# Driverless reach stacker for pallets

**Who needs it and why**
Mid-sized warehouses and factories move pallets between floor lanes and low racks, and can't staff the late shifts. They want a driverless reach stacker that works in the lanes they already have.

**What it must do**
- Carry 1,400 kg at a load centre of 500 mm, lift 1,600 mm and reach out 770 mm.
- Handle 800 x 1,200 mm pallets (EN 13698-1), entered from the short side and stored where only the forks can go in.
- Drive at 1 m/s or more with a full load.
- Raise a full load to full height within 18 s.
- Work 10 hours on one charge at 24 V, with four pallet moves an hour of 60 m each way.

**Limits**
- Width 1,300 mm, length 2,250 mm over the forks, height 2,450 mm with the mast raised.
- Turns within a radius of 1,600 mm.
- Mass with battery 2,300 kg.
- Level indoor concrete, 5 to 40 °C.
- Low covers that stick out bear a person's step of 800 N.
- Takes exchange forks to ISO 2328 class 2, for a carriage 407 mm high.
- Safety to ISO 3691-4. Stability to ISO 22915-3: a 4 % slope with the full load raised and reached out.
- A service branch can change the drive without stripping the rest of the truck.

**Business**
- 200 trucks a year.
- Parts and labour at most €22,000 a truck. No single part may need more than €15,000 of tooling.
- We are a truck builder with our own machining, paint, cutting, assembly, welding and bending. Regional suppliers cover castings, plastics, gears, forgings, rubber, hydraulics, tube work and electronics.

---

**Where the load stands**

The load case that shapes this truck is 1,400 kg at full reach and full height. The case it spends its day in is the same load while driving.

A counterbalanced truck needs no legs, but its forks must start ahead of the front wheels. With 1.1 m of arm for the ballast and 1,100 mm forks, its tips stand about 2.7 m from the bumper, and the brief allows 2.25 m. A fixed mast on straddle legs is short enough, but its legs must run beside or under the pallet, where only forks may go. So the mast rolls out between two legs. Drawn in, the load's centre stands 35 mm behind the load axle. Reached out it stands 735 mm ahead, and the fork faces are 110 mm beyond the wheel hoods.

An 800 mm pallet doesn't fit between the legs, which leave 750 mm. It rides over them. At 350 mm of lift its underside is at 310 mm and the hoods' tops are at 255 mm.

At full reach the load tips with 1,400 x 0.735 = 1,029 kg m. About 650 kg of steel plate in the body, 1.1 m behind the load axle, gives 720 kg m. The 25 mm bulkhead, drive, battery and pump give the rest. My sum leaves about 370 kg m, which I estimate is good for an 8 % slope. Cast iron ballast would need patterns. Flame-cut plates 102 mm thick need none, and M20 rods clamp them to the deck.

**Mast and reach in a short body**

A single-stage mast for 1,600 mm needs rails of at least 1,600 + 352 + 82 = 2,034 mm, and would always stand in the navigation lidar's view. I use two stages: cylinders raise the inner mast 800 mm, and two leaf chains double that at the forks. Closed, the mast is 1,372 mm high.

The cylinders carry twice the load, carriage and forks, plus the inner mast: (2 x 1,600 + 120) x 9.81 = 32.6 kN. Two 40 mm bores at 14 MPa give 35 kN, and 40 kN at the relief's 16 MPa, which leaves room for friction. On 8.7 l/min the forks rise at 115 mm/s, so full height takes 14 s.

For the reach, a rack needs its own motor, drive and brake. A cylinder shares the pump, which serves the cost aim. A single-stage cylinder is longer than its 770 mm stroke, and between the turning gearbox and the rod's end I have 474 mm. So it is a bought two-stage telescope. The barrel's annulus (60 and 48 mm) has the same area as the sleeve's 36 mm bore and feeds it, so both stages move together. It gives 4.5 kN. The rollers carry about 79 kN in all, and at 1 % rolling resistance need 0.8 kN.

The reach rollers stand 340 mm apart. With 1,400 kg at 1,031 mm from the rear pair and some 530 kg of mast and forks at 490 mm, the front pair bears 49 kN. At 25 kN each, a 120 mm roller presses on its rail with about 725 MPa. S355 in line contact shakes down at about 820 MPa. An 82 mm roller would reach 880, so the legs get the wider channel. In the mast each roller bears up to 13 kN, which makes about 630 MPa, and 82 mm is enough. All the rails are sawn mast channel with no machined track. Shimmed side rollers take up what welding leaves.

The forks are bought forgings. At 700 kg each the heel bears 700 x 9.81 x 500 / (120 x 40² / 6) = 107 MPa. At three times the load, as ISO 2330 tests, it is 322 MPa of the 800 they are tempered to.

**A drive that leaves through the front**

One steered wheel turns ±90°, so the truck pivots about the middle of its load axle. I draw the bumper as an arc of 1,446 mm about that point, and the corners sweep no further.

At 2 % rolling resistance the laden truck needs about 675 N. The 1.25 kW motor on 20:1 gives 114 N m, or 990 N at the 230 mm wheel, up to 1.2 m/s. Turning on the spot under an estimated 1,490 kg, the tyre's 63 mm flat scrubs with 0.6 x 14,600 x 0.063 / 4 = 138 N m. The steering gives 138 N m rated, with nothing over, and 300 peak for the few seconds of a turn. A sealed slewing bearing carries the unit.

Rigid castors would lift the drive wheel off a dip, so they are sprung at 400 N each. At full reach the drive end keeps about 370 / 1.181 = 310 kg, and the tyre some 230 of it. That brakes with only about 1 kN, so the truck creeps at 0.3 m/s with the mast out.

For service, the deck is slotted to the front and skirt and chin are one bolted nose. With console, cover, bumper and nose off and the chassis on blocks, four M12 screws free the drive. Its plate slides out with 10 mm on each side between the lowest weights.

**Plate, and little tooling**

At 200 a year the structure is S355 plate, laser or plasma cut, tapped in jigs and welded. Steel covers, leg shells, hoods and ballast are S235. Hubs, pins and bushes are turned. The front cover is vacuum-formed ABS on one tool, where an injection mould of that size would break the tooling limit. Four upright 8 mm pins in 9.5 mm holes locate it. Against steel, ABS moves about 0.46 mm at the pins over 20 °C, and the play is 0.75 mm.

**Supply, stops and cables**

A 24 V, 180 Ah battery holds 4.3 kWh. A pallet move takes about 54 Wh: 64 kJ of rolling at 70 % and two lifts of 26 kJ at 50 %. Four an hour and 120 W of electronics come to 3.4 kWh in ten hours. The pump takes 170 A of the battery's 250, so the truck only creeps while it lifts.

Three safety scanners, the bumper strip and three stop buttons feed a safety controller. It cuts the drives' torque and drops both contactors, and the spring brake and the valves close. Cables and the lift hose reach the mast in a hanging loop that opens as it rolls out. Two cables go on to the forks over their own pulley, on a radius of ten cable diameters, and a spring keeps them taut.

**Assembly**

The chassis is welded and painted, then takes wheels, castors, reach cylinder and ballast. The drive module slides in and the nose closes it. Tray, power pack, electronics and post follow. The mast is built aside and rolled into the legs, and the two end stops at the legs' open ends go in after it. Covers come next, and the battery slides in from the left, before its keeper and door.

**Against the brief**

- Load, lift and reach: 1,400 kg, 1,600 mm and 770 mm, met by calculation.
- Pallets from the short side: they fit with the forks set to 560 mm over both. Storing them where only the forks go in: met, with the fork faces 110 mm beyond the hoods. Full weight is missed: the load centre is then 600 mm, and I limit it to 1,150 kg. Before release I ask the buyer whether that is enough: 1,400 kg would take forks rated for it, 1,400 x 0.1 / 1.1 = 127 kg more ballast to keep the drive tyre's grip at full reach, and a new sum for rollers and steering. The model has neither such forks nor this ballast.
- Laden speed: met, 1.2 m/s with the mast in. Lift time: met, 14 s.
- Ten hours at 24 V: to be tested.
- Width 1,168 mm, length 2,011 mm, turning radius 1,446 mm: met. Height: met, 2,120 mm over the lidar and 2,200 mm over the forks' shanks with the mast up.
- Mass: the specification carries 2,040 kg, my sum of the pieces, which is under 2,300. To be weighed.
- Floor and temperature: to be tested. The pins' play leaves room for the front cover's growth in width.
- Step of 800 N: met. A corner scanner's hood sees 800 x 56 / 3,330 = 13 MPa at the leg, and its 3 mm top 800 x 82 / 4 / (70 x 3.04² / 6) = 152 MPa between its walls, of 235. The wheel hoods' screws carry under 1 kN.
- Exchange forks: missed in part. Their hooks fit the 407 mm carriage, and its upper edge has notches for their latches, 16 mm wide and 10 mm deep. Without notches each fork would need a 9 mm hole in its upper hook for a lock screw. The truck's own forks keep such screws, which pass through the notches into threads below. Between the notches a hook still bears on 28 mm of edge, with 700 x 9.81 / (28 x 15.9) = 15 MPa. Before the apron is cut I check the notches' size against ISO 2328 and a bought fork's latch. What is missed is the tip sensor, for which a plain fork has no pocket or cable channel. Before release the sensor and its lead need a guarded holder along the fork's inner side. How it is fixed without a hole or a weld in the blade, and kept clear of the pallet's blocks, has to be worked out. The model doesn't have this holder.
- ISO 22915-3: 8 % estimated against 4 %, to be tilt-tested. ISO 3691-4: to be tested.
- Drive change: met by the layout.
- Cost: not costed. Plate ballast, sawn rails, the shared pump and the formed cover serve it. Before release, parts and labour have to be priced against €22,000, and the cover's forming tool against €15,000.

Some weak spots stay open. At full lift the mast's head crosses the lidar's view toward the forks, and I have yet to work out whether the rest of its view is enough to place the truck at a rack. The telescopic cylinder is a special part. A corner scanner comes out only with the bumper off.

design.py (build123d, millimetres) builds the pieces and their assembly, and ends with product, the parts list, where each made piece names the folder of its shop programs. Its other words: bodies: what moves as one, the first standing still; joins: how the copies of a body hold; joints: a tree, each at 0 in the pose drawn; stops: copies that meet at the end of a range; couples: gears, screws, belts and cables; rolls: how it runs on the floor; springs: their two ends; cables: drawn only; order: each copy with the way it comes from, and how far; show: about six seconds of the product at work; along: threaded on before the wire is fixed; carries: the load of its use; yearly: how many are made in a year; spec: the ratings, loads, sizes and flows of such a product; drives: what moves each axis; tools: tool points with their payload; unit: two parts of one bought reducer or screw. Part 1 of 6:

FILE: design.py
"""Driverless reach stacker with the low mast: 1400 kg, 1600 lift, 770 reach.

x runs across, y from the bumper toward the fork tips, z up."""

import functools
import math

from build123d import *


# ---------------------------------------------------------------- stock and standard parts
T1, T2, T3, T5, T6, T8, T10 = 1.52, 1.9, 3.04, 4.76, 6.35, 7.94, 9.53  # sheet and plate
T13, T16, T19, T25, T32, T51, T102 = 12.7, 15.88, 19.05, 25.4, 31.75, 50.8, 101.6
INSERT_T, RUNNER_T = 3.42, 6
RAIL_W, RAIL_H, RAIL_T, RAIL_LENGTH = 114.3, 50.8, 15.875, 1270  # the masts' channel
REACH_RAIL_W = 152.4  # the legs' channel is wider, for larger rollers
PITCH = {3: 0.5, 4: 0.7, 5: 0.8, 6: 1.0, 8: 1.25, 10: 1.5, 12: 1.75, 16: 2.0, 20: 2.5}
FINE_PITCH = {12: 1, 14: 1.5, 18: 1.5, 20: 1.5}  # sensors, hose couplings and cable glands
CLEAR = {3: 3.4, 4: 4.5, 5: 5.5, 6: 6.6, 8: 9, 10: 11, 12: 13.5, 16: 17.5, 20: 22}
CAP_HEAD = {3: 5.5, 4: 7, 5: 8.5, 6: 10, 8: 13, 10: 16, 12: 18, 16: 24}
KEY = {3: 2.5, 4: 3, 5: 4, 6: 5, 8: 6, 10: 8, 12: 10, 16: 14}
BUTTON_HEAD = {4: 7.6, 5: 9.5, 6: 10.5, 8: 14}
NUT = {6: (10, 5.2), 8: (13, 4), 12: (18, 10.8), 20: (30, 18)}  # across flats, height; M8 is the thin nut
SUNK_HEAD = 2.24  # ISO 10642, in diameters
SWITCH_HOLE, SWITCH_THREAD, SWITCH_THREAD_L, SWITCH_NOTCH = 22.5, 22, 12, (3.2, 13)  # IEC 60947-5-1 hole and notch, for panels up to 6 thick
RING_GRIP, SEAT_PLAY = 0.03, 0.02  # the bearings' outer rings turn and are pressed in; the inner ones slide on
TREAD_BOND = 0.04  # the bonding coat under a cast tread
SIDES = (1, -1)

# ---------------------------------------------------------------- axes
AXLE_Y, TRACK, LOAD_WHEEL_D, LOAD_WHEEL_W = 1466, 967, 210, 85
DRIVE_Y, DRIVE_WHEEL_D, DRIVE_WHEEL_W = 285, 230, 75
CASTOR_X, CASTOR_Y, CASTOR_D, CASTOR_W, CASTOR_TRAIL = 260, 284, 140, 60, 35
STEER_RANGE, REACH, LIFT = 90, 770, 1600
MAST_STROKE = LIFT / 2  # the chains double it
PAYLOAD_KG, LOAD_CENTRE = 1400, 500
AXLE_Z, DRIVE_Z = LOAD_WHEEL_D / 2, DRIVE_WHEEL_D / 2

# ---------------------------------------------------------------- chassis
DECK_TOP, LEG_BOTTOM, LEG_IN, LEG_OUT, LEG_END = 240, 35, 426, 512, 1590
DECK_Z, LEG_WEB = DECK_TOP - T25, LEG_IN + T13
LEG_CHAMFER_X, LEG_CHAMFER_Z, LEG_BEND_R = 470, 186, 8
NOSE_Y, NOSE_FLAT, SKIRT_X, SKIRT_ANGLE, SKIRT_BEND_R = 96, 40, 373, 9, 16
SKIRT_END_Y = NOSE_Y + (SKIRT_X - NOSE_FLAT) * math.tan(math.radians(SKIRT_ANGLE))
END_ANGLE, END_SEAM = 16.5, 2.5
SLOT_LOW, SLOT_HIGH = 85, 123  # the corner scanners look along this slot
LINER_FROM, LINER_ANGLE, LINER_L = (37.5, 98.5), 16, 400
CHIN_Z, CHIN_BACK, DRIVE_WELL, CASTOR_WELL = SLOT_LOW - T19, 238, 145, 116
# Skirt and chin are one bolted nose, and the deck is slotted to the front, so the drive module slides out between the counterweights.
DRIVE_SLOT, NOSE_LUG_X, NOSE_LUG, NOSE_LUG_HOLE = 118, (210, 345), (40, 30), 17
CHIN_SCREW, CHIN_LUG = (404, 224), ((388, LEG_IN), (212, 275))
BODY_X, BODY_BACK, BODY_TOP = 425, 590, 1398
WALL_IN, BULKHEAD_Y = BODY_X - T10, BODY_BACK - T25
REACH_RAIL_Y, REACH_RAIL_Z = LEG_END - RAIL_LENGTH, 125
STRIP_X, STRIP_Y, STRIP_SCREW_PITCH = (393, 445), (603, 1404), 360
HOOD_Z, HOOD_R, HOOD_OUT, HOOD_TAILS = 130, 125, 535, (47, 88)
HOOD_ARCH_R, HOOD_ARCH_Z, HOOD_LUG_Z, HOOD_SCREWS = 80, 112, 214, [(-35, 226), (35, 226)]
BUMPER_R, BUMPER_X, BUMPER_CORNER, BUMPER_END, BUMPER_DEPTH, BUMPER_Z = 1446, 584, 100, 315, 28, (45, 75)
CARRIER_SCREWS = [(s * x, y) for x, y in ((130, 145), (350, 175)) for s in SIDES]
CHIN_SCREWS = [(s * CHIN_SCREW[0], CHIN_SCREW[1]) for s in SIDES]  # they pass carrier and chin into lugs on the legs
C_RAIL, C_RAIL_BACK, C_RAIL_WALL, C_RAIL_MOUTH, FOOT_BARB = (25, 10), 3, 2, 15, 0.7  # the safety edge's foot snaps into this rail
C_RAIL_Z, C_RAIL_SCREW_Z, C_RAIL_SCREW_ANGLES, C_RAIL_END_Y = sum(BUMPER_Z) / 2, CHIN_Z - T16 / 2, range(-20, 21, 5), 290
SCANNER_BODY, SCANNER_OPTIC = (80, 43), (48, 56, 52)  # an IEC 61496 type 3 unit, 80 x 80 x 95: side and height of its base; root, cap and height of its window
SCANNER_X, SCANNER_Y, SCANNER_Z, SCANNER_HOOD, SCANNER_WINDOW = 538, 246, 178, (88, 46), ((-1, 25), (-39, -17))
SCANNER_NOTCH, SCANNER_PORT_Z = (SCANNER_Y + SCANNER_HOOD[0] / 2, 190), 150  # the hood passes the leg's shell and is welded to it and to the leg's plate
SCANNER_TOP_SCREWS = [(x, y) for x in (-18, 18) for y in (-28, 28)]
SCANNER_GUARD_X, GUARD_BLOCK_X, GUARD_OPENING = 440, 500, (72, 66, 14)
RISER, DUCT_X, DUCT_HOSE_X, DUCT_Y, EDGE_LEAD_X = (375, 198), (28, 150), 114, 545, 380  # cable ways
COVER_PIN_X, COVER_PIN_D, COVER_PIN_L, COVER_PIN_OUT = 300, 8, 40, 25
COVER_LUG_RISES, COVER_ARM_Z, COVER_ARM_Y, COVER_PAD = (2, 1014), 1240, (304, 344), (60, 12)
TAB_Y, TAB_X, TAB_Z = 316, 385, (750, 1200)
SIDE_PLATE = [(268, 241), (597, 241), (597, 400), (572, 604, 18), (268, 604)]
SIDE_SCREWS = [(y, z) for y in (330, 529) for z in (261, 583)]
SIDE_STOP, SIDE_LAMP, INSERT_D = (469, 1288), (528, 1342), 50  # each sits in a thin insert
HATCH_AT, HATCH, HATCH_OPENING, HATCH_SCREW = (486, 1118), (100, 114), (80, 72), 48
ANTENNA_Y, ANTENNA_Z, ANTENNA_D, CLIP_Z, CLIP_H, CLIP_SCREW_Y = 541, (850, 1220), 12, (968, 1135), 98, 577
CLIP_SCREWS, ANTENNA_FOOT, ANTENNA_STUD = (-32, 32), 24, (8, 17)
ANTENNA_STUD_Z = ANTENNA_Z[0] + ANTENNA_FOOT / 2
PUCK_AT, PUCK, PUCK_STUD = (230, 505), (80, 15), (12, 14)  # the two main antennas lie on the lid, behind the console
LID_Y, LID_SCREWS = 428, (-380, -130, 130, 380)
CHARGE_AT, CHARGE_SCREWS = (520, 420), (-45, 45)
DOOR_Y, DOOR_Z, DOOR_LAP = (329, 561), (650, 1215), 18  # the battery's way out through the left wall
DOOR_SCREWS = [(y, z) for y in (DOOR_Y[0] - DOOR_LAP / 2, DOOR_Y[1] + DOOR_LAP / 2) for z in (DOOR_Z[0] + 15, sum(DOOR_Z) / 2, DOOR_Z[1] - 15)]
ISOLATOR_AT, ISOLATOR, ISOLATOR_KNOB, ISOLATOR_STUDS = (385, 1292), (72, 50, 12), 50, (18, -18)  # side, depth and height of its studs
ISOLATOR_SCREWS = [(u, v) for u in (-28, 28) for v in (-28, 28)]

# At full reach 1400 kg stand 735 ahead of the load axle, so the body is the counterweight, as on every reach truck.
# With them at full height it stands on an 8 % slope (5 % at a load centre of 600), where ISO 22915-3 asks 4 %. The lowest layer leaves room for the drive plate.
WEIGHT_FLANK, WEIGHT_BACK, WEIGHT_NOSE, BASE_WEIGHT_NOSE = [(338, 193), (410, 240)], 525, (150, 150), (195, 160)
WEIGHT_LAYERS, FRONT_ROD, REAR_ROD, ROD_WELL = 4, (370, 285), (315, 480), 62
WEIGHT_RODS, FRONT_ROD_L, REAR_ROD_L = [FRONT_ROD, REAR_ROD], 505, 455
SHELF_Z, SHELF_X, SHELF_BACK, SHELF_SLOT_Y = DECK_TOP + WEIGHT_LAYERS * T102, 400, 562, 222
SHELF_TOP = SHELF_Z + T51

# ---------------------------------------------------------------- drive and steering
DRIVE_PLATE = [(40, -176), (125, -163), (185, -125), (185, 205)]  # its right half; it covers the deck's slot up to the skirt
DRIVE_PLATE_SCREWS = [(s * 135, y) for y in (-105, 175) for s in SIDES]
SLEW_OD, SLEW_RACE, SLEW_ID, SLEW_H, SLEW_OUTER_PCD, SLEW_INNER_PCD, SLEW_BOLTS = 295, 228, 160, 35, 270, 184, 12  # RU228
SLEW_REGISTER, SLEW_COUNTERBORE, DRIVE_BORE = 2, 11, 232
DRIVE_PLATE_TOP = DECK_TOP + T32
SLEW_Z = DRIVE_PLATE_TOP - SLEW_REGISTER
MODULE, RING_TEETH, PINION_TEETH, BACKLASH = 3, 88, 18, 0.15
ROOT_RISE, ROOT_FLAT = 0.35 * MODULE, 0.4 * MODULE
RING_Z, RING_H, RING_BOSS = SLEW_Z + SLEW_H, 30, 3
PINION_OFFSET, PINION_Z, PINION_H, PINION_BORE, PINION_KEY = MODULE * (RING_TEETH + PINION_TEETH) / 2, RING_Z + 2, 30, 16, 5
STEER_PLATE_Z, STEER_PILOT, STEER_PCD, PILLARS = 348, 50, 68, [(s * 72, 172) for s in SIDES]
HOME_SWITCH, HOME_FLAG, HOME_GAP = (48, 106), 8, 2  # the flag is the head of a screw in the ring gear; the switch sees it at straight ahead
HELICAL_RATIO, BEVEL_RATIO, COUNTERSHAFT_X = 3.2, 6.25, 60
GEAR_HEAD_D, GEAR_HEAD_Z, GEAR_CASE_X, GEAR_CASE_R, HELICAL_Z = 222, 233, (42, 105), 88, (238, 252)
MOTOR_D, MOTOR_Z, BRAKE, ENCODER = 150, (RING_Z + RING_H, 520), (148, 50), (58, 30)
WHEEL_RIM_D, WHEEL_DISH_D, WHEEL_WEB, WHEEL_PILOT, WHEEL_PCD, WHEEL_BOLTS = 170, 140, 14, 40, 74, 5
CASTOR_PLATE, CASTOR_HOLES = (136, 110, 8), [(x, y) for x in (-52, 52) for y in (-40, 40)]
CASTOR_SHIMS = 3  # one comes out for each 3 that the drive tyre wears; the tyre is changed when 12 of its 30 are gone
CASTOR_TOP = DECK_Z - CASTOR_SHIMS * T3
CASTOR_SWIVEL_Z, CASTOR_CROWN, CASTOR_CHEEK, CASTOR_PIVOT = CASTOR_TOP - 22, 10, 5, (-85, 95)
CASTOR_SPRING_Y, CASTOR_SEAT_Z, CASTOR_STOP_ARM = -56, 92, 40
CASTOR_SPRING, SPRING_SPIGOT = (23, 36), (22, 12)  # 88 N/mm, 100 free and 81 fitted, with a spigot in each end
CASTOR_SWING = (-6, 6)  # the wheel drops 12 and rises 12: 2 for the drive tyre's squash, 3 for its wear and 7 for a dip under it

# ---------------------------------------------------------------- load wheel; z runs outward from the tyre's inner face
WHEEL_X = (TRACK - LOAD_WHEEL_W) / 2
HUB_D, HUB_W, HUB_SHOULDER, HUB_CAP_D, HUB_CAP_PCD = 165, 81, 6, 130, 106
WHEEL_BEARING, WHEEL_SPACER_L, AXLE_WASHER_T = (40, 80, 18), 24, 5  # 6208
WHEEL_BEARING_Z = (HUB_SHOULDER, HUB_SHOULDER + WHEEL_BEARING[2] + WHEEL_SPACER_L)
AXLE_END, AXLE_SEAT = WHEEL_BEARING_Z[1] + WHEEL_BEARING[2], LEG_WEB - WHEEL_X

# ---------------------------------------------------------------- rollers, reach carriage and mast
ROLLER, ROLLER_COLLAR, ROLLER_GAP, STUB_HOLE = (50, 82, 31), 7, 3, 25  # its face stands clear of the rail's web
ROLLER_INNER, STUB_RECESS = (*ROLLER[:2], 22), (32, 13)  # the narrow inner ring leaves room for the side roller's holder
# A side roller runs on each web. Shims of 0 to 4 under its holder set its play, and take up what welding and wear leave.
SIDE_ROLLER, SIDE_PLAY, SHIM_T, HOLDER, HOLDER_SCREWS = (8, 24, 17), 0.25, 2, (58, 6), [(-20.5, 0), (20.5, 0)]
SHIM_Z = ROLLER_COLLAR + ROLLER_INNER[2]
SIDE_ROLLER_Z = ROLLER_COLLAR + ROLLER[2] + ROLLER_GAP - SIDE_PLAY - SIDE_ROLLER[1] / 2
ROLLER_STEP = RAIL_T + ROLLER_GAP + ROLLER[2] + ROLLER_COLLAR  # from a rail's back to the plate that runs in it
BUFFER_D, BUFFER_H, BUFFER_GRIP = 30, 22, 10
BUFFER_GAP = (ROLLER[1] + BUFFER_D) / 2
CHEEK_OUT, REACH_ROLLERS = LEG_IN - ROLLER_STEP, (400, 740)
CHEEK_IN, BASE_Z, BASE_Y, CHEEK_TOP = CHEEK_OUT - T25, 35, (620, 850), 296
REACH_ROLLER, REACH_BUFFER_DROP = (ROLLER[0], 120, ROLLER[2]), 42  # each front roller bears 25 kN, which presses on its rail with 725 MPa
REACH_ROLLER_INNER = (*REACH_ROLLER[:2], ROLLER_INNER[2])
REACH_BUFFER_GAP = math.sqrt(((REACH_ROLLER[1] + BUFFER_D) / 2) ** 2 - REACH_BUFFER_DROP ** 2)
REACH_BUFFERS = (REACH_ROLLERS[0] - REACH_BUFFER_GAP, REACH_ROLLERS[1] + REACH + REACH_BUFFER_GAP)
MAST_X, MAST_Y, MAST_Z, INNER_SHIFT = 315, 790, BASE_Z + T19, 6
INNER_X, INNER_Y, MAST_BACK = MAST_X - ROLLER_STEP, MAST_Y + INNER_SHIFT, MAST_Y - RAIL_W / 2
TIE_Y, LOWER_TIE_TOP, TIE_H, MIDDLE_TIE_Z, TOP_TIE_Z, GUSSET_TOP = MAST_BACK - T19, 340, 100, 820, 1090, 600
HEAD_X, HEAD_Y, HEAD_Z, HEAD_BEND_R = 388, (700, 864), (1270, 1372), 19
HEAD_PLATE_Z = HEAD_Z[1] - T19
INNER_LENGTH, INNER_ROLLERS, INNER_TIE_Z, TRAVEL_LIFT = 1290, (125, 480), (175, 385), 400  # the mast switch sees the tie up to that lift, so a pallet can ride clear over the legs
INNER_Z = HEAD_PLATE_Z - INNER_LENGTH
FORK_ROLLERS = (150, 502)  # each bears 13 kN, which presses on its rail with 630 MPa
# The cylinders end the lift. The forks can go further than that, down to their buffers and up to the head plate, so the chains' length isn't critical.
UNDERRUN, OVERRUN = 8, HEAD_PLATE_Z - FORK_ROLLERS[1] - ROLLER[1] / 2 - MAST_STROKE
FORK_BUFFER_Z = FORK_ROLLERS[0] - UNDERRUN - BUFFER_GAP
RAM_D, RAM_BORE, RAM_ROD, RAM_FOOT, RAM_BARREL_Z, RAM_PISTON = 50, 40, 32, CHEEK_TOP + T19, (343, 1275), (379, 419)
RAM_SEAM_Z, RAM_BLEED_Z, RAM_PORT_Z, RAM_SEAT_OUT = 386, 1258, 366, 30
RAM_FLATS = 20  # on the barrel's spigot
RAM_X, STRAP_Z, STRAP_H, STRAP_SCREW_Y, STRAP_RIB_ANGLE = MAST_X + T8 + RAM_D / 2, 825, 76, 48, 35
STRAP_SCREWS = [(y, z) for y in (-STRAP_SCREW_Y, STRAP_SCREW_Y) for z in (-22, 22)]
CHAIN_X, CHAIN_D, SHEAVE_R, SHEAVE_Z, SHEAVE_W, SHEAVE_FLANGE_R = 140, 11, 47, 1290, 32, 52
SHEAVE_TREAD = (SHEAVE_R - CHAIN_D / 2 - 0.5, CHAIN_D + 1)  # radius, half width
CHAIN_BACK_Y = TIE_Y + T19 / 2
SHEAVE_Y, CHAIN_FRONT_Y = CHAIN_BACK_Y + SHEAVE_R, CHAIN_BACK_Y + 2 * SHEAVE_R
SHEAVE_BEARING, LUG_GAP, LUG_R = (25, 62, 25.4), 36, 30  # 3305
PIN_SHIM = (25, 35, 1)  # DIN 988; 0 to 2 on each side of each lug fit the stack and the circlips to a welded gap of 34 to 38
# The carriage's two cables run over a pulley of their own, on a radius of ten diameters. A spring keeps them taut, and gives as the chains wear.
CABLE_D, CABLE_X, PULLEY_R, PULLEY_FLANGE_R, PULLEY_Y, PULLEY_Z, PULLEY_GROOVE = 6.5, 10, 65, 69, 781, 1279, (7, 3)
TWIN_CLAMP, CLAMP_COVER, CARRIAGE_CLAMP_Z, SLIDE_CLAMP_Z = (36, 30, 26), 3, 394, 900  # DIN 3015-3, size 1D
SLIDE_W, SLIDE_TRAVEL, SLIDE_GUIDES, GUIDE_BUSH, GUIDE_FLANGE = 40, (-15, 45), (795, 845), (12, 6.6), (20, 3.4)
SPRING_POSTS, SPRING_D, SPRING_WIRE, SPRING_SHANK = (328, 725), 18, 2, 19  # 0.31 N/mm, 310 free and 409 fitted: 40 N, and 54 at the end of the slide's travel
CIRCLIP, CIRCLIP_GROOVE = (23.9, 30, 1.2), 1.3  # DIN 471
ANCHOR_STUD, CLEVIS_H, ANCHOR_ENGAGED = 16, 44, 18
ADJUSTER_RISE, ADJUSTER_L = 74, 110  # with a new chain of 73 pitches there are 60 of take-up, and 3 % of wear need 35
REACH_RAM_Z, REACH_RAM_Y, REACH_ROD_END, REACH_FLANGE = 93, 428, 902, (100, 14)
REACH_PORTS, REACH_BOSS, REACH_PIPE_RISE, REACH_PIPES = (REACH_RAM_Y + 8, DUCT_Y), 22, 46, (16, 11, 8, 5)  # out and in; outside and bore of two sliding pipes
ROD_BUSH_D, ROD_FLOAT, ROD_END_PLAY, ROD_COLLAR, ROD_BRACKET = 22, 2.5, 1, (34, 5), (45, 30)  # the rod floats in its bracket and takes no side load
# Outside and bore of barrel, sleeve and rod. The barrel's annulus is as large as the sleeve's bore (1018 mm2) and feeds it, so both stages move together.
REACH_STAGES = [(70, 60), (48, 36), (20, 0)]
STAGE_STROKE, STAGE_PISTON, STAGE_STARTS, STAGE_ENDS = REACH / 2, 20, (0, 16, 26), (445, 466, REACH_ROD_END - REACH_RAM_Y)
REACH_FLANGE_SCREWS = [(x, z) for x in (-36, 36) for z in (-36, 36)]
REACH_SWITCH, MAST_SWITCH, REACH_WIRE, LIFT_WIRE = (T19 / 2 - MAST_X, 268), (60, INNER_TIE_Z[0] + TRAVEL_LIFT / 2), (200, 300), (-215, 290)
REACH_SWITCH_Y = BASE_Y[0] + 6.5  # its face is 1.5 from the gusset with the mast on its buffers
WIRE_BOX, WIRE_SCREWS, TEE_X, MAST_BOX_X, COUPLER_X, PAIR = 56, (-38, 38), 70, -70, -162, (-32, 32)
WIRE_THREAD, WIRE_THREAD_L, WIRE_END_L, LIFT_WIRE_Y = 4, 8, 14, HEAD_Y[0] + T10 / 2  # the draw wires' ends screw into the lower tie and up into the head band
COUPLER_W, COUPLER_SCREWS, COUPLER_WAYS = 72, (-43, 43), {"camera": 27, "mast switch": 9, "scanner": -9, "scanner data": -27}
REAR_SCANNER = (-110, 808, 152)

# ---------------------------------------------------------------- fork carriage (ISO 2328 class 2A) and forks
FORK_W, FORK_T, FORK_L, FORK_SPREAD, FORK_Z, FORK_BACK, FORK_TOP = 120, 40, 1100, 620, 20, 891, 600
FORK_HEEL, FORK_CROWN, TIP_R, TIP_CHAMFER = (20, 50), 32, 25, 4  # the heel's radii inside and outside
LATCH_NOTCH = (16, 10)  # width and depth, for the latches of exchange forks; the lock screws pass through to threads below
FORK_SETTINGS = (560, FORK_SPREAD, 680)  # widths at which the forks lock; the first enters an EN 13698-1 pallet from its short side
FORK_X, FORK_TAPER, FORK_CHANNEL, TIP_POCKET = (FORK_SPREAD - FORK_W) / 2, (300, 8), 12, (26, 58, 26)
TIP_SENSOR, TIP_SCREWS = (22, 36, 13), (-10, 10)
APRON_X, APRON_Z, APRON_H, FORK_STOP_X = 350, FORK_Z + 76, 407, 328
APRON_Y, BAR_H, BAR_INSET = FORK_BACK - T16, 100, 24  # the hooks' lips pass 11 from the bars, clear of their 8 fillets
BAR_Y, BAR_Z = APRON_Y - T19, (APRON_Z + BAR_INSET + BAR_H / 2, APRON_Z + APRON_H - BAR_INSET - BAR_H / 2)
ROLLER_PLATE_OUT, ANCHOR_PLATE_Z, ANCHOR_PLATE_Y = INNER_X - ROLLER_STEP, 250, 792
HOOK_W, HOOK_BACK, HOOK_T, HOOK_LIP, HOOK_PLAY = 76.2, 31.75, 18.75, 13, 0.5
CAMERA_Z, WINDOW_Z, FORK_BOX_X, FORK_CABLE_X = 345, 300, 0, 165
PALLET_SWITCH, PALLET_SWITCH_Y, PALLET_LEAD_Y = (60, 85), 915, 842  # it sees an EN 13698-1 pallet's middle block on the floor, and its deck when lifted

# ---------------------------------------------------------------- front cover: X across, Y up along the lean, Z outward
LEAN, COVER_Z, COVER_WALL, COVER_DEPTH, COVER_EDGE_R = 3, 249, 3, 146, 8
COVER = Plane((0, NOSE_Y, COVER_Z), x_dir=(1, 0, 0), z_dir=(0, -math.cos(math.radians(LEAN)), math.sin(math.radians(LEAN))))
BOW_R, BOW_FROM, BOW_TO, BOW_LAND, CORNER_R, SIDE_DRAFT = 2000, 6, 15.8, 6, 55, 2
BROW_Y, BROW_ANGLE = 916, 18
BROW = Plane((0, BROW_Y, 0), x_dir=(1, 0, 0), z_dir=(0, math.sin(math.radians(BROW_ANGLE)), math.cos(math.radians(BROW_ANGLE))))
DENT_R, NICHE, NICHE_DEPTH, NOSE_STOP_Y = 4, [(0, 22, 22), (126, 94, 4), (-126, 94, 4)], 5, 63
BADGE, BADGE_Y, BADGE_DEPTH = [(70, -41, 400), (141, -27, 14), (141, 27, 14), (70, 41, 400)], 88, 13
LIGHT_Y, LIGHT_W, DOT_Y, DOT_D, LENS_FLANGE, LENS_PROUD = (316, 708), 34, 792, 44, (4, 3), 2
FLANGE_NOTCH, FLANGE_CORNER = (350, 1060), 9
PANEL_GLUE, PANEL_LOW, PANEL_WAIST, PANEL_TOP = 0.08, (335, 32), ((135, 203, 70), (151, 853, 80)), ((285, 979, 600), (420, 1075))
LIGHT_BOARD, LIGHT_BOARD_Y, LIGHT_PLUG_Y, BATTEN_W, BATTEN_T, BOARD_T = (78, 540), 560, 262, 12, 12, 1.6
BATTEN_X, BATTEN_HOLES = 33, (-255, -85, 85, 255)
LIGHT_BOARD_HOLES = [(s * BATTEN_X, y) for s in SIDES for y in BATTEN_HOLES]
COVER_LUG, COVER_LUG_T = (44, 30), 12

# ---------------------------------------------------------------- console: X across, Y up the slope from its top edge, Z outward
CONSOLE_SLOPE, CONSOLE_T, CONSOLE_ROUND, RECESS_DEPTH = 27, 12.7, 10, 7
FLANGE_WASHER = (5.3, 10, 1)  # between the cover's flange and the console
FLANGE_GAP = COVER_WALL + FLANGE_WASHER[2]
CONSOLE = Plane((0, 443, 1425), x_dir=(1, 0, 0), z_dir=(0, -math.sin(math.radians(CONSOLE_SLOPE)), math.cos(math.radians(CONSOLE_SLOPE))))
CONSOLE_EDGE = [(278, -296, 200), (425, -244, 62), (425, -26, 20), (380, 2, 20), (76, 2, 12), (76, -72, 12)]
RECESS = [(345, -240, 20), (394, -205, 20), (394, -50, 14), (360, -24, 14), (104, -24, 12), (104, -108, 14)]
SCREEN_AT, SCREEN, SCREEN_CUTOUT, SCREEN_GLASS = (-230, -132), (206, 152, 8), (178, 124), (156, 88)
SCREEN_SCREWS = [(x, y) for x in (-96, 96) for y in (-69, 69)]
BUTTONS, KEY_SWITCH = [(163, -162), (315, -162), (312, -86)], (239, -162)
CONSOLE_SCREWS = [(374, -194), (366, -56)]
BRACKET = [(352, -210), (395, -210), (WALL_IN, -170), (WALL_IN, -38), (352, -38)]

# ---------------------------------------------------------------- post and sensor head
POST_X, POST_Y, POST_CHAMFER, POST_TOP, POST_SHELF_Z = 70, (415, 522), 16, 1936, 1300
POST_FOOT_Z, POST_MID = POST_SHELF_Z + T19, sum(POST_Y) / 2
POST_Z, POST_FOOT, POST_CABLE_D = POST_FOOT_Z + T10, (210, 140), 56
POST_SCREWS = [(s * 88, y) for y in (-48, 48) for s in SIDES]
COLLAR_TOP = 1414
POST_HOLES = [(474, 1496, 8), (455, 1715, 4), (455, 1825, 4)]
GUARD_Y, GUARD_L, GUARD_X, GUARD_TOP_X, GUARD_TOP, GUARD_TAPER, GUARD_KNEE, GUARD_FLANGE = 496, 202, 94, 84, 2068, 16, 1977, 24
CAP_TOP, GUARD_SCREWS = POST_TOP + T6, [(s * 80, y) for y in (-88, 88) for s in SIDES]
VENTS, VENT_PITCH, VENT, VENT_Z, VENT_SLANT = 5, 36.5, (44, 8), 2012, 76
LIDAR_Y, LIDAR_TOP, LIDAR_BODY, LIDAR_Z, LIDAR_BAND, LIDAR_NECK = 490, 2120, 92, 2005, (6, 20), 2063
LIDAR_WINDOW, LIDAR_CAP, LIDAR_SCREWS = (77, 68), (90, 10), [(x, y) for x in (-35, 35) for y in (-35, 35)]
LEVEL_STUDS, LEVEL_STUD_L, STEADY_Z = [(-52, -60), (52, -60), (0, 66)], 80, 1971
SPOT_STEM_Y, SPOT_FACE, SPOT_TILT, SPOT_L = 405, (-80, -50), 18, 62

# ---------------------------------------------------------------- electrics and hydraulics
BATTERY, BATTERY_PLAY, TRAY_LIP, RUNNER_W, RUNNER_Y, RUNNER_SCREWS = (420, 225, 440), 1.5, 40, 30, 85, (-170, 0, 170)
TRAY_W = BATTERY[1] + 2 * BATTERY_PLAY + 2 * T3
BATTERY_X, BATTERY_Y, BATTERY_Z = BATTERY[0] / 2 - SHELF_X, SHELF_BACK - TRAY_W / 2, SHELF_TOP + T3 + RUNNER_T
TRAY_SCREWS = [(x, s * RUNNER_Y) for s in SIDES for x in RUNNER_SCREWS]
BATTERY_SOCKETS = {"plus": (-105, -42), "minus": (-35, -42), "data": (15, -42), "charge plus": (-105, 42), "charge minus": (-35, 42)}
KEEPER_Y, KEEPER_Z, EYE_X, GRIP_Z = 60, (SHELF_Z + T51 / 2, BATTERY_Z + 30), 160, 200
PACK_AT, MANIFOLD, TANK, PUMP_MOTOR, PACK_AXIS, PACK_SCREWS = (270, 980), (130, 165, 70), (150, 180, 230), (125, 220), 92, (-45, 45)
PACK_PORTS, GAUGE_PORT, GAUGE_THREAD, COILS, COIL_D = (-90, -45), -138, 14, (-48, -16, 16, 48), 30
FILLER_X, FILLER_Z, FILLER_D, FILLER_CAP = 96, (-70, 111), 28, (40, 16)  # the cap lies behind the hatch
MAST_GLANDS, MAST_GLAND_Z, PORT_D, HEAD_PORT_D = (-215, -250, -285, -320, -355), 1240, 24, 30
ENCODER_PORT, GLAND_THREAD, COUPLING_THREAD, COUPLING_L = (REACH_WIRE[0], REACH_WIRE[1] + 70), 20, 18, 39
SHELF_SLOT, PANEL_SLOT_SIZE = (270, 62), (200, 36)
PANEL_FACE, PANEL_X, PANEL_Z, PANEL_SLOT = TAB_Y - T8, 400, (726, 1232), (170, 1205)
UNITS = {  # middle x and z on the electronics plate; width, height, depth; power terminals
    "Pump controller": (280, 805, 180, 130, 62, 4), "Traction drive": (60, 810, 200, 150, 62, 5), "Steering drive": (-125, 795, 130, 110, 45, 4),
    "Steering fuse": (-235, 790, 60, 80, 30, 2), "Control fuse": (-320, 790, 60, 80, 30, 2), "Traction fuse": (-150, 950, 60, 120, 40, 2),
    "Pump fuse": (-75, 960, 60, 120, 40, 2), "Main fuse": (-345, 1095, 60, 120, 40, 2), "Converter": (270, 960, 170, 100, 40, 2),
    "Robot controller": (230, 1105, 240, 130, 45, 0), "Network switch": (25, 1115, 130, 80, 32, 0), "Safety relay": (-175, 1110, 240, 100, 45, 0),
    "Sounder": (-340, 868, 90, 60, 40, 0), "Contactor": (-340, 950, 90, 90, 62, 2), "Second contactor": (-240, 950, 90, 90, 62, 2),
    "Brake relay": (-245, 868, 80, 60, 45, 0), "Branch breaker": (33, 1040, 140, 56, 40, 0)}
UNIT_FOOT, UNIT_EAR = 4, 14
POWER_Y, SIGNAL_Y, OVER_PLATE_Z, BEHIND_PLATE_Y = 204, 226, 1256, 345  # where the harness lies
VALVE_BOARD, VALVE_BOARD_AT, VALVE_BOARD_RISE = (140, 80), (70, 965), 10
VALVE_PLUGS = ("24 V in", "Light board", "Left lamp", "Right lamp", "Spotlight", "Stop contact", "Holding valve", "Reach-out valve", "Reach-in valve")
VALVE_PLUG_X, VALVE_PLUG_Y, VALVE_INPUT_Y = {name: 12 * k - 48 for k, name in enumerate(VALVE_PLUGS)}, -18, 31
VALVE_BOARD_HOLES = [(x, y) for x in (-64, 64) for y in (-34, 34)]


# ================================================================ sketches, holes and places
BOTTOM, TOP = (Align.CENTER, Align.CENTER, Align.MIN), (Align.CENTER, Align.CENTER, Align.MAX)
UP, DOWN, FORE, AFT, RIGHT, LEFT = (0, 0, 1), (0, 0, -1), (0, -1, 0), (0, 1, 0), (1, 0, 0), (-1, 0, 0)  # fore: toward the bumper


def tan(degrees):
    return math.tan(math.radians(degrees))


def polar(radius, degrees):
    return Vector(radius * math.cos(math.radians(degrees)), radius * math.sin(math.radians(degrees)))


def bolt_circle(diameter, count, start=0):
    return [tuple(polar(diameter / 2, start + 360 * k / count))[:2] for k in range(count)]


def both(half):
    """The right half of an outline, followed by its mirror image."""
    return [*half, *[(-p[0], *p[1:]) for p in reversed(half)]]


def outline(corners):
    """A sketch through corners (u, v), rounded where one is (u, v, radius)."""
    with BuildSketch() as sketch:
        Polygon(*[c[:2] for c in corners], align=None)
        for corner in corners:
            if len(corner) > 2:
                fillet(sketch.vertices().sort_by_distance((*corner[:2], 0))[0], corner[2])
    return sketch.sketch


def span(u, v, radius=0):
    """A rectangle from u[0] to u[1] and from v[0] to v[1]."""
    return outline([(a, b, radius)[:3 if radius else 2] for a, b in ((u[0], v[0]), (u[1], v[0]), (u[1], v[1]), (u[0], v[1]))])


def folded(line, thickness, radius):
    """The section of a bent sheet: line is its outer face and the metal lies to the left of it; radius is inside each bend that doesn't give its own."""
    points, insides = [Vector(p[:2]) for p in line], [(*p, radius)[2] for p in line]
    ways = [(b - a).normalized() for a, b in zip(points, points[1:])]
    face, back = [], []
    for point, inside, before, after in zip(points, insides, ways[:1] + ways, ways + ways[-1:]):
        inner = point + (before + after).rotate(Axis.Z, 90) * (thickness / (1 + before.dot(after)))
        turn = before.cross(after).Z
        radii = [(), ()] if abs(turn) < 1e-6 else [(inside + thickness,), (inside,)][::1 if turn > 0 else -1]
        face.append((point.X, point.Y, *radii[0]))
        back.append((inner.X, inner.Y, *radii[1]))
    return outline(face + back[::-1])


def chamfered(corners):
    """A turned profile (radius, z); a corner (radius, z, c) gets a chamfer of c."""
    points = []
    for before, corner, after in zip(corners[-1:] + corners, corners, corners[1:] + corners[:1]):
        at = Vector(corner[:2])
        ends = [at + (Vector(other[:2]) - at).normalized() * corner[2] for other in (before, after)] if len(corner) > 2 else [at]
        points += [(round(p.X, 3), round(p.Y, 3)) for p in ends]
    return points


def sleeve(bore, outside, length, edge=0.5):
    return chamfered([(bore / 2, 0, edge), (outside / 2, 0, edge), (outside / 2, length, edge), (bore / 2, length, edge)])


def turn(profile, plane=Plane.XZ, mode=Mode.ADD):
    revolve(plane * outline(profile), Axis(plane.origin, plane.y_dir), mode=mode)


def face_at(point, outward):
    """A place on a face; its z points out of the face."""
    return Location(Plane(point, z_dir=outward))


def on(plane, points):
    return [plane.location * Pos(p[0], p[1]) for p in points]


def at(points, z=0, way=UP):
    return [Pos(x, y, z) * Rot(180 * (way == DOWN), 0, 0) for x, y in points]


def holes(places, diameter, depth=None):
    with Locations(*places):
        Hole(diameter / 2, depth)


def tapped(places, size, depth):
    """Blind threads, drilled three pitches deeper."""
    with Locations(*places):
        Cylinder(size / 2, depth, align=TOP, mode=Mode.SUBTRACT)
        Cylinder(round(size - PITCH[size], 1) / 2, depth + 3 * PITCH[size], align=TOP, mode=Mode.SUBTRACT)


def sunk(places, size):
    with Locations(*places):
        CounterSinkHole(CLEAR[size] / 2, SUNK_HEAD * size / 2, counter_sink_angle=90)


def bore(diameter, length):
    """A bore along z with a lead-in at each end."""
    turn([(0, 0), (diameter / 2 + 1, 0), (diameter / 2, 1), (diameter / 2, length - 1), (diameter / 2 + 1, length), (0, length)], mode=Mode.SUBTRACT)


def post(places, diameter, height, mode=Mode.ADD):
    with Locations(*places):
        Cylinder(diameter / 2, height, align=BOTTOM, mode=mode)


def skin_of(solid, is_skin, thickness):
    """Sheet laid on those faces of a former, with edges square to the sheet."""
    return Solid.thicken(Shell([f for f in solid.faces() if is_skin(f)]), thickness)


def gear_outline(teeth):
    """20 degree involute teeth with round roots; a gap is centred on +x."""
    pitch, pressure = MODULE * teeth / 2, math.radians(20)
    base, root, tip = pitch * math.cos(pressure), pitch - 1.25 * MODULE, pitch + MODULE
    involute = lambda r: math.tan(a := math.acos(base / r)) - a
    gap = lambda r: math.degrees((math.pi * MODULE / 2 + BACKLASH) / (2 * pitch) + involute(r) - involute(pitch))
    foot, step = max(base + 0.01, root + ROOT_RISE), 360 / teeth
    floor = math.degrees(ROOT_FLAT / 2 / root)
    edges = []
    for at in (k * step for k in range(teeth)):
        edges += [Edge.make_line(polar(root, at - floor), polar(root, at + floor)),
                  Edge.make_three_point_arc(polar(tip, at + gap(tip)), polar(tip, at + step / 2), polar(tip, at + step - gap(tip)))]
        for s in SIDES:
            flank = [polar(r, at + s * gap(r)) for r in (foot, (foot + tip) / 2, tip)]
            blend = polar(root + 0.3 * (foot - root), at + s * (0.32 * floor + 0.68 * gap(foot)))
            edges += [Edge.make_three_point_arc(polar(root, at + s * floor), blend, flank[0]), Edge.make_three_point_arc(*flank)]
    return Face(Wire(edges))


def skirt_y(x):
    """The skirt's outer face."""
    return NOSE_Y + max(x - NOSE_FLAT, 0) * tan(SKIRT_ANGLE)


def end_y(x, behind=0):
    """The outer face of a leg's end plate, or a plane so far behind it."""
    return SKIRT_END_Y + (x - SKIRT_X) * tan(END_ANGLE) + behind / math.cos(math.radians(END_ANGLE))


def wells():
    with BuildSketch() as sketch:
        with Locations((0, DRIVE_Y)):
            Circle(DRIVE_WELL)
        with Locations(*[(s * CASTOR_X, CASTOR_Y) for s in SIDES]):
            Circle(CASTOR_WELL - 2)
    return sketch.sketch


BUMPER_ANGLE = math.degrees(math.asin((BUMPER_X - BUMPER_CORNER) / (BUMPER_R - BUMPER_CORNER)))
BUMPER_CORNER_AT = Vector(0, AXLE_Y) + polar(BUMPER_R - BUMPER_CORNER, BUMPER_ANGLE - 90)


def bumper_plan(inset):
    """The bumper is an arc about the load axle, turned back along the legs."""
    corner_r = BUMPER_CORNER - inset
    with BuildSketch() as sketch:
        with BuildLine():
            CenterArc((0, AXLE_Y), BUMPER_R - inset, -90, BUMPER_ANGLE)
            CenterArc(BUMPER_CORNER_AT, corner_r, BUMPER_ANGLE - 90, 90 - BUMPER_ANGLE)
            Polyline(BUMPER_CORNER_AT + Vector(corner_r, 0), (BUMPER_X - inset, BUMPER_END), (0, BUMPER_END))
            mirror(about=Plane.YZ)
        make_face()
    return sketch.sketch


def c_rail_screws(inset):
    """Along the arc, at each corner and near each end."""
    corner = polar(1, (BUMPER_ANGLE - 90) / 2)
    rays = [(Vector(0, AXLE_Y), polar(1, angle - 90), BUMPER_R) for angle in C_RAIL_SCREW_ANGLES]
    rays += [(Vector(s * BUMPER_CORNER_AT.X, BUMPER_CORNER_AT.Y), Vector(s * corner.X, corner.Y), BUMPER_CORNER) for s in SIDES]
    rays += [(Vector(0, C_RAIL_END_Y), Vector(s, 0), BUMPER_X) for s in SIDES]
    return [face_at(centre + way * (radius - inset) + Vector(0, 0, C_RAIL_SCREW_Z), way) for centre, way, radius in rays]


def channel(width=RAIL_W):
    """The rail's section: its back on u = 0, its flanges toward -u."""
    half, inside = width / 2, width / 2 - RAIL_T
    return outline([(0, -half), (0, half), (-RAIL_H, half), (-RAIL_H, inside), (-RAIL_T, inside), (-RAIL_T, -inside), (-RAIL_H, -inside), (-RAIL_H, -half)])


BOW_CENTRE = Vector(NOSE_FLAT, 0) - polar(BOW_R, 90 - BOW_FROM)
CORNER_CENTRE = BOW_CENTRE + polar(BOW_R - CORNER_R, 90 - BOW_TO) + polar(BOW_LAND, -BOW_TO)
UNDER_CONSOLE = Plane(COVER.location.inverse() * CONSOLE.offset(-CONSOLE_T - FLANGE_WASHER[2]).location)  # in the cover's frame


def cover_plan(inset, depth):
    """The nose seen from above: a flat, a wide bow, a round corner and a drafted side."""
    crease = math.degrees(math.acos((-inset - BOW_CENTRE.Y) / (BOW_R - inset)))
    with BuildSketch() as sketch:
        with BuildLine():
            bow = CenterArc(BOW_CENTRE, BOW_R - inset, 90 - BOW_TO, BOW_TO - crease)
            corner = CenterArc(CORNER_CENTRE, CORNER_R - inset, SIDE_DRAFT, 90 - BOW_TO - SIDE_DRAFT)
            side = corner @ 0
            Line((0, -inset), bow @ 1)
            Line(bow @ 0, corner @ 1)
            Polyline(side, (side.X + (depth + side.Y) * tan(SIDE_DRAFT), -depth), (0, -depth))
            mirror(about=Plane.YZ)
        make_face()
    return sketch.sketch


def dent(plane, corners, depth, inset):
    """What a recess with 45 degree walls takes out below a plane; corners are those of its floor."""
    with BuildPart() as room:
        for level, spread in ((-depth - inset, inset * tan(22.5)), (1, depth + 1 + inset * math.sqrt(2))):
            with BuildSketch(plane.offset(level)):
                add(outline(corners))
                if spread:
                    offset(amount=spread)
        loft(ruled=True)
        fillet(room.faces().sort_by(Axis(plane.origin, plane.z_dir))[0].edges(), DENT_R + inset)
    return room.part


@functools.cache
def cover_body(inset, depth=COVER_DEPTH + 10, below=10):
    """The front cover as a solid, so far inside its outer face. At the wall's thickness it is the forming tool."""
    with BuildPart() as body:
        extrude(Plane.XZ.offset(below) * cover_plan(inset, depth), 1200, dir=(0, 1, 0))
        split(bisect_by=BROW.offset(-inset), keep=Keep.BOTTOM)
        split(bisect_by=UNDER_CONSOLE.offset(-inset), keep=Keep.BOTTOM)
        top = body.faces().filter_by(UNDER_CONSOLE)[0]
        fillet([e for e in top.edges() if e.center().Z > 1 - depth], COVER_EDGE_R - inset)
        plain, niche = body.part, dent(BROW, NICHE, NICHE_DEPTH, inset)
        add(niche, mode=Mode.SUBTRACT)
        fillet(new_edges(plain, niche, combined=body.part), DENT_R - inset)
        add(dent(Plane((0, BADGE_Y, 0)), both(BADGE), BADGE_DEPTH, inset), mode=Mode.SUBTRACT)
    return body.part


def cover_lug_place(side, rise):
    """On the inside of the bow, so far above its lower edge; x runs along the cover and y away from it."""
    angle = math.degrees(math.asin((COVER_PIN_X - BOW_CENTRE.X) / BOW_R))
    foot = BOW_CENTRE + polar(BOW_R - COVER_WALL - 0.2, 90 - angle)
    return COVER.location * Pos(side * foot.X, rise, foot.Y) * Rot(0, side * angle, 0) * Rot(-90, 0, 0)


COVER_LUGS = [cover_lug_place(s, rise) for rise in COVER_LUG_RISES for s in SIDES]
COVER_PINS = [tuple((lug * Pos(0, COVER_LUG[1] / 2 + 3, COVER_LUG_T / 2)).position)[:2] for lug in COVER_LUGS]  # two in the deck, two in the arms
STRIP_SCREWS = [sum(STRIP_Y) / 2 + k * STRIP_SCREW_PITCH for k in (-1, 0, 1)]
NOSE_LUGS = [Pos(s * x, skirt_y(x), DECK_Z - T19) * Rot(0, 0, s * SKIRT_ANGLE) * Pos(0, T10) for x in NOSE_LUG_X for s in SIDES]
NOSE_SCREWS = [tuple((lug * Pos(0, NOSE_LUG_HOLE)).position)[:2] for lug in NOSE_LUGS]

def reach_keyhole(play, rise=0, arch=False):
    """The way through a plate for the reach cylinder's barrel and its pipe; an arch is open below."""
    radius = REACH_STAGES[0][0] / 2 + play
    with BuildSketch() as sketch:
        with Locations((0, REACH_RAM_Z + rise)):
            Circle(radius)
            RectangleRounded(REACH_BOSS + 2 * play, REACH_PIPE_RISE + REACH_BOSS / 2 + play, play + 1, align=(Align.CENTER, Align.MIN))
            if arch:
                Rectangle(2 * radius, REACH_RAM_Z, align=(Align.CENTER, Align.MAX))
    return sketch.sketch


def unit_screws(name):
    """Where a unit on the electronics plate is screwed, about its middle."""
    width, height = UNITS[name][2:4]
    x, y = (width - UNIT_EAR) / 2, (height - UNIT_EAR) / 2
    return [(-x, y), (x, -y)] + ([(x, y), (-x, -y)] if width > 175 else [])


# ================================================================ chassis
def make_deck():
    behind_skirt = T10 / math.cos(math.radians(SKIRT_ANGLE)) + 0.2
    with BuildPart() as deck:
        with BuildSketch():
            add(outline(both([(NOSE_FLAT, NOSE_Y + behind_skirt), (SKIRT_X - 2, skirt_y(SKIRT_X - 2) + behind_skirt), (LEG_IN, end_y(LEG_IN, T10 + 0.2)), (LEG_IN, BULKHEAD_Y)])))
            SlotCenterToCenter(2 * DRIVE_Y, 2 * DRIVE_SLOT, rotation=90, mode=Mode.SUBTRACT)
            with Locations((DUCT_HOSE_X, BULKHEAD_Y)):
                RectangleRounded(60, 80, 10, mode=Mode.SUBTRACT)
        extrude(amount=T25)
        top = Plane.XY.offset(T25)
        holes(on(top, [(x, DRIVE_Y + y) for x, y in DRIVE_PLATE_SCREWS]), 12)
        holes(on(top, [(s * CASTOR_X + x, CASTOR_Y + y) for s in SIDES for x, y in CASTOR_HOLES]), 10)
        holes(on(top, [(s * x, y) for s in SIDES for x, y in WEIGHT_RODS]), 20)
        holes(on(top, [(s * RISER[0], RISER[1]) for s in SIDES]), PORT_D)
        holes(on(top, COVER_PINS[:2]), COVER_PIN_D)
        holes(on(top, NOSE_SCREWS), CLEAR[10])
    return deck.part


def make_bulkhead():
    tongue_x, tongue_z = 125, REACH_RAM_Z - 55  # carries the reach cylinder
    with BuildPart() as wall:
        with BuildSketch(Plane.XZ):
            add(outline(both([(tongue_x, tongue_z, 20), (tongue_x + 60, DECK_Z), (WALL_IN, DECK_Z), (WALL_IN, BODY_TOP)])))
            add(reach_keyhole(2), mode=Mode.SUBTRACT)
        extrude(amount=-T25)
        holes(on(Plane.XZ, [(x, REACH_RAM_Z + z) for x, z in REACH_FLANGE_SCREWS]), 10)
        holes(on(Plane.XZ, [(PACK_AT[0] + x, PACK_AT[1]) for x in PACK_SCREWS]), CLEAR[10])
        holes(on(Plane.XZ, [PACK_AT, ENCODER_PORT]), PORT_D)
        holes(on(Plane.XZ, [(x, MAST_GLAND_Z) for x in MAST_GLANDS]), GLAND_THREAD)
        holes(on(Plane.XZ, [REACH_SWITCH]), 12)
        tapped([face_at((REACH_WIRE[0] + x, T25, REACH_WIRE[1]), AFT) for x in WIRE_SCREWS], 5, 12)
        tapped([face_at((x, T25 / 2, BODY_TOP), UP) for x in LID_SCREWS], 5, 12)
    return wall.part


def side_wall(side):
    edge = lambda height: COVER.from_local_coords((0, height, -COVER_DEPTH - 3))
    under = CONSOLE.offset(-CONSOLE_T - 0.5).origin
    knee = edge(UNDER_CONSOLE.origin.Y + (COVER_DEPTH + 3 + UNDER_CONSOLE.origin.Z) * tan(CONSOLE_SLOPE + LEAN) - 0.7)
    with BuildPart() as wall:
        with BuildSketch(Plane.YZ):
            add(outline([(edge(0).Y, DECK_TOP), (BODY_BACK, DECK_TOP), (BODY_BACK, BODY_TOP), (under.Y - (under.Z - BODY_TOP) / tan(CONSOLE_SLOPE), BODY_TOP), (knee.Y, knee.Z)]))
            with Locations(SIDE_STOP, SIDE_LAMP):
                Circle(INSERT_D / 2, mode=Mode.SUBTRACT)
            if side > 0:
                with Locations(HATCH_AT):
                    RectangleRounded(*HATCH_OPENING, 8, mode=Mode.SUBTRACT)
            else:
                add(span(DOOR_Y, DOOR_Z, 6), mode=Mode.SUBTRACT)
        extrude(amount=T10 / 2, both=True)
        holes(on(Plane.YZ, SIDE_SCREWS), 10)
        if side > 0:
            holes(on(Plane.YZ, [(ANTENNA_Y, ANTENNA_STUD_Z)]), ANTENNA_STUD[0] + 0.5)
            holes(on(Plane.YZ, [(HATCH_AT[0], HATCH_AT[1] + s * HATCH_SCREW) for s in SIDES] + [(CLIP_SCREW_Y, z + dz) for z in CLIP_Z for dz in CLIP_SCREWS]), 5)
        else:
            holes(on(Plane.YZ, DOOR_SCREWS), 5)
            holes(on(Plane.YZ, [(DUCT_Y, CHARGE_AT[1])]), PORT_D)
            holes(on(Plane.YZ, [ISOLATOR_AT]), ISOLATOR_KNOB + 2)
            holes(on(Plane.YZ, [(ISOLATOR_AT[0] + y, ISOLATOR_AT[1] + z) for y, z in ISOLATOR_SCREWS]), CLEAR[5])
    return wall.part


def make_side_wall():
    return side_wall(1)


def make_side_wall_left():
    return side_wall(-1)


def make_switch_insert():
    with BuildPart() as insert:
        Cylinder(INSERT_D / 2 - 0.1, INSERT_T, align=TOP)
        Hole(SWITCH_HOLE / 2)
    return insert.part


def make_cover_arm():
    x, y = COVER_PINS[2]
    with BuildPart() as arm:
        corners = [(WALL_IN, COVER_ARM_Y[0]), (WALL_IN, COVER_ARM_Y[1]), (WALL_IN - 35, COVER_ARM_Y[1], 10), (x - 16, y + 14, 10), (x - 16, y - 12, 8), (x + 14, y - 8, 10)]
        extrude(outline(corners), T10 / 2, both=True)
        holes([Pos(x, y)], COVER_PIN_D)
    return arm.part


def make_skirt():
    with BuildPart() as skirt:
        extrude(Plane.XY.offset(SLOT_LOW) * folded(both([(-SKIRT_X, SKIRT_END_Y), (-NOSE_FLAT, NOSE_Y)]), T10, SKIRT_BEND_R), DECK_TOP - SLOT_LOW)
        with BuildSketch(Plane.XZ):
            add(span((NOSE_FLAT - 4, LEG_IN), (0, SLOT_HIGH)))
            mirror(about=Plane.YZ)
        extrude(amount=-CHIN_BACK, mode=Mode.SUBTRACT)
    return skirt.part


def make_leg_end():
    along = lambda x: (x - SKIRT_X) / math.cos(math.radians(END_ANGLE))
    with BuildPart() as plate:
        with BuildSketch(Plane.XZ):
            add(outline([(END_SEAM, SLOT_HIGH), (along(LEG_OUT), SLOT_HIGH), (along(LEG_OUT), LEG_CHAMFER_Z), (along(LEG_CHAMFER_X), DECK_TOP), (END_SEAM, DECK_TOP)]))
        extrude(amount=T10 / 2, both=True)
    return plate.part


def make_slot_liner():
    with BuildPart() as liner:
        extrude(Plane.XZ * span((0, LINER_L), (0, SLOT_HIGH - SLOT_LOW - 0.5)), T3 / 2, both=True)
    return liner.part


def make_chin_plate():
    with BuildPart() as plate:
        with BuildSketch():
            add(outline(both([(NOSE_FLAT, NOSE_Y), (SKIRT_X, SKIRT_END_Y), (LEG_WEB, end_y(LEG_WEB)), (LEG_WEB, CHIN_BACK - 1)])))
            add(wells(), mode=Mode.SUBTRACT)
        extrude(amount=T19)
        holes(on(Plane.XY, CARRIER_SCREWS), 8)
        holes(on(Plane.XY, CHIN_SCREWS), CLEAR[8])
    return plate.part


def make_nose_lug():
    with BuildPart() as lug:
        extrude(outline(both([(NOSE_LUG[0] / 2, 0), (NOSE_LUG[0] / 2, NOSE_LUG[1], 8)])), T19)
        holes([Pos(0, NOSE_LUG_HOLE)], 10)
    return lug.part


def make_chin_lug():
    with BuildPart() as lug:
        extrude(span(*CHIN_LUG), T19 / 2, both=True)
        holes([Pos(*CHIN_SCREW)], 8)
    return lug.part


def make_leg_plate():
    front, rail_low, rail_high = end_y(LEG_WEB, T10), REACH_RAIL_Z - REACH_RAIL_W / 2, REACH_RAIL_Z + REACH_RAIL_W / 2
    with BuildPart() as plate:
        with BuildSketch(Plane.YZ):
            add(outline([(front, SLOT_HIGH), (CHIN_BACK, SLOT_HIGH), (CHIN_BACK, LEG_BOTTOM), (LEG_END - 35, LEG_BOTTOM), (LEG_END, rail_low - 4), (LEG_END, rail_high + 4),
                         (LEG_END - 60, DECK_TOP), (front, DECK_TOP)]))
            with Locations((AXLE_Y, AXLE_Z)):
                Circle(WHEEL_BEARING[0] / 2 + 0.2, mode=Mode.SUBTRACT)
            with Locations((SCANNER_Y, SCANNER_PORT_Z)):
                Circle(PORT_D / 2, mode=Mode.SUBTRACT)
        extrude(amount=T13 / 2, both=True)
        holes(on(Plane.YZ, [(AXLE_Y + y, z) for y, z in HOOD_SCREWS]), CLEAR[8])
        tapped([face_at((0, y, DECK_TOP), UP) for y in STRIP_SCREWS], 5, 12)
    return plate.part


def leg_shell(side):
    chamfer_angle = math.degrees(math.atan2(DECK_TOP - LEG_CHAMFER_Z, LEG_OUT - LEG_CHAMFER_X))
    inside = [(LEG_WEB, LEG_BOTTOM), (LEG_OUT - T6, LEG_BOTTOM), (LEG_OUT - T6, LEG_CHAMFER_Z - T6 * tan(45 - chamfer_angle / 2), LEG_BEND_R),
              (LEG_CHAMFER_X - T6 * tan(chamfer_angle / 2), DECK_TOP - T6, LEG_BEND_R), (LEG_WEB, DECK_TOP - T6)]
    with BuildPart() as former:
        extrude(Plane.XZ * outline(inside), AXLE_Y, dir=AFT)
        split(bisect_by=Plane((LEG_OUT - T6, end_y(LEG_OUT - polar(T10, END_ANGLE).Y, T10), 0), z_dir=polar(1, 90 + END_ANGLE)))
        with BuildSketch(Plane.YZ):
            add(span((0, SCANNER_NOTCH[0]), (0, SCANNER_NOTCH[1])))
            with Locations((AXLE_Y, HOOD_Z / 2 - 100)):
                SlotCenterToCenter(HOOD_Z + 200, 2 * HOOD_R + 2, rotation=90)
        extrude(amount=LEG_OUT, mode=Mode.SUBTRACT)
    with BuildPart() as shell:
        add(skin_of(former.part, lambda f: abs(f.normal_at().Y) < 1e-6 and f.normal_at().X + f.normal_at().Z > 0.5, T6))
        if side < 0:
            mirror(about=Plane.YZ, mode=Mode.REPLACE)
    return shell.part


def make_leg_shell_right():
    return leg_shell(1)


def make_leg_shell_left():
    return leg_shell(-1)


def make_leg_sole():
    width = LEG_OUT - T6 - LEG_WEB
    with BuildPart() as sole:
        extrude(span((-width / 2, width / 2), (SCANNER_NOTCH[0] + 4, AXLE_Y - HOOD_R - 2)), T13)
    return sole.part


def make_reach_rail():
    with BuildPart() as rail:
        extrude(Plane.XZ * channel(REACH_RAIL_W), RAIL_LENGTH, dir=AFT)
        holes(on(Plane.YZ, [(y - REACH_RAIL_Y, -REACH_BUFFER_DROP) for y in REACH_BUFFERS]), 10)
    return rail.part


def make_rail_cover():
    middle, length = LEG_IN + T13 / 2, STRIP_Y[1] - STRIP_Y[0]
    with BuildPart() as strip:
        extrude(span([x - middle for x in STRIP_X], (-length / 2, length / 2), 3), T5)
        sunk(on(Plane.XY.offset(T5), [(0, k * STRIP_SCREW_PITCH) for k in (-1, 0, 1)]), 5)
    return strip.part


def make_scanner_guard():
    back = SCANNER_NOTCH[0] - 2
    with BuildPart() as guard:
        with BuildSketch():
            add(outline([(SCANNER_GUARD_X, end_y(SCANNER_GUARD_X)), (BUMPER_X, end_y(BUMPER_X), 4), (BUMPER_X, back, 10), (SCANNER_GUARD_X, back)]))
            with Locations((SCANNER_X, SCANNER_Y)):
                RectangleRounded(*GUARD_OPENING, mode=Mode.SUBTRACT)
        extrude(amount=T10 / 2, both=True)
    return guard.part


def make_guard_block():
    with BuildPart() as block:
        corners = [(x, end_y(x)) for x in (SCANNER_GUARD_X, GUARD_BLOCK_X)] + [(x, CHIN_BACK - 8) for x in (GUARD_BLOCK_X, SCANNER_GUARD_X)]
        extrude(outline(corners), T10 / 2, both=True)
    return block.part


def make_plate_tab():
    with BuildPart() as tab:
        extrude(Plane.XZ * outline([(-20, -20, 6), (WALL_IN - TAB_X, -20), (WALL_IN - TAB_X, 20), (-20, 20, 6)]), -T10)
        holes(on(Plane.XZ, [(0, 0)]), 8)
    return tab.part


def make_console_bracket():
    with BuildPart() as bracket:
        extrude(outline(BRACKET), T5 / 2, both=True)
        holes(on(Plane.XY, CONSOLE_SCREWS), 5)
    return bracket.part


def make_post_shelf():
    with BuildPart() as shelf:
        with BuildSketch():
            half, front = POST_FOOT[0] / 2 + 5, -POST_FOOT[1] / 2
            add(outline(both([(half, front, 10), (half, BULKHEAD_Y - POST_MID)])))
            Circle(POST_CABLE_D / 2, mode=Mode.SUBTRACT)
        extrude(amount=T19)
        holes(on(Plane.XY, POST_SCREWS), 10)
    return shelf.part


def weight(nose):
    with BuildPart() as slab:
        extrude(outline([(*corner, 12) for corner in (nose, *WEIGHT_FLANK, (WEIGHT_FLANK[1][0], WEIGHT_BACK), (nose[0], WEIGHT_BACK))]), T102 / 2, both=True)
        holes(on(Plane.XY, WEIGHT_RODS), CLEAR[20])
    return slab.part


def make_base_weight():
    return weight(BASE_WEIGHT_NOSE)


def make_counterweight():
    return weight(WEIGHT_NOSE)
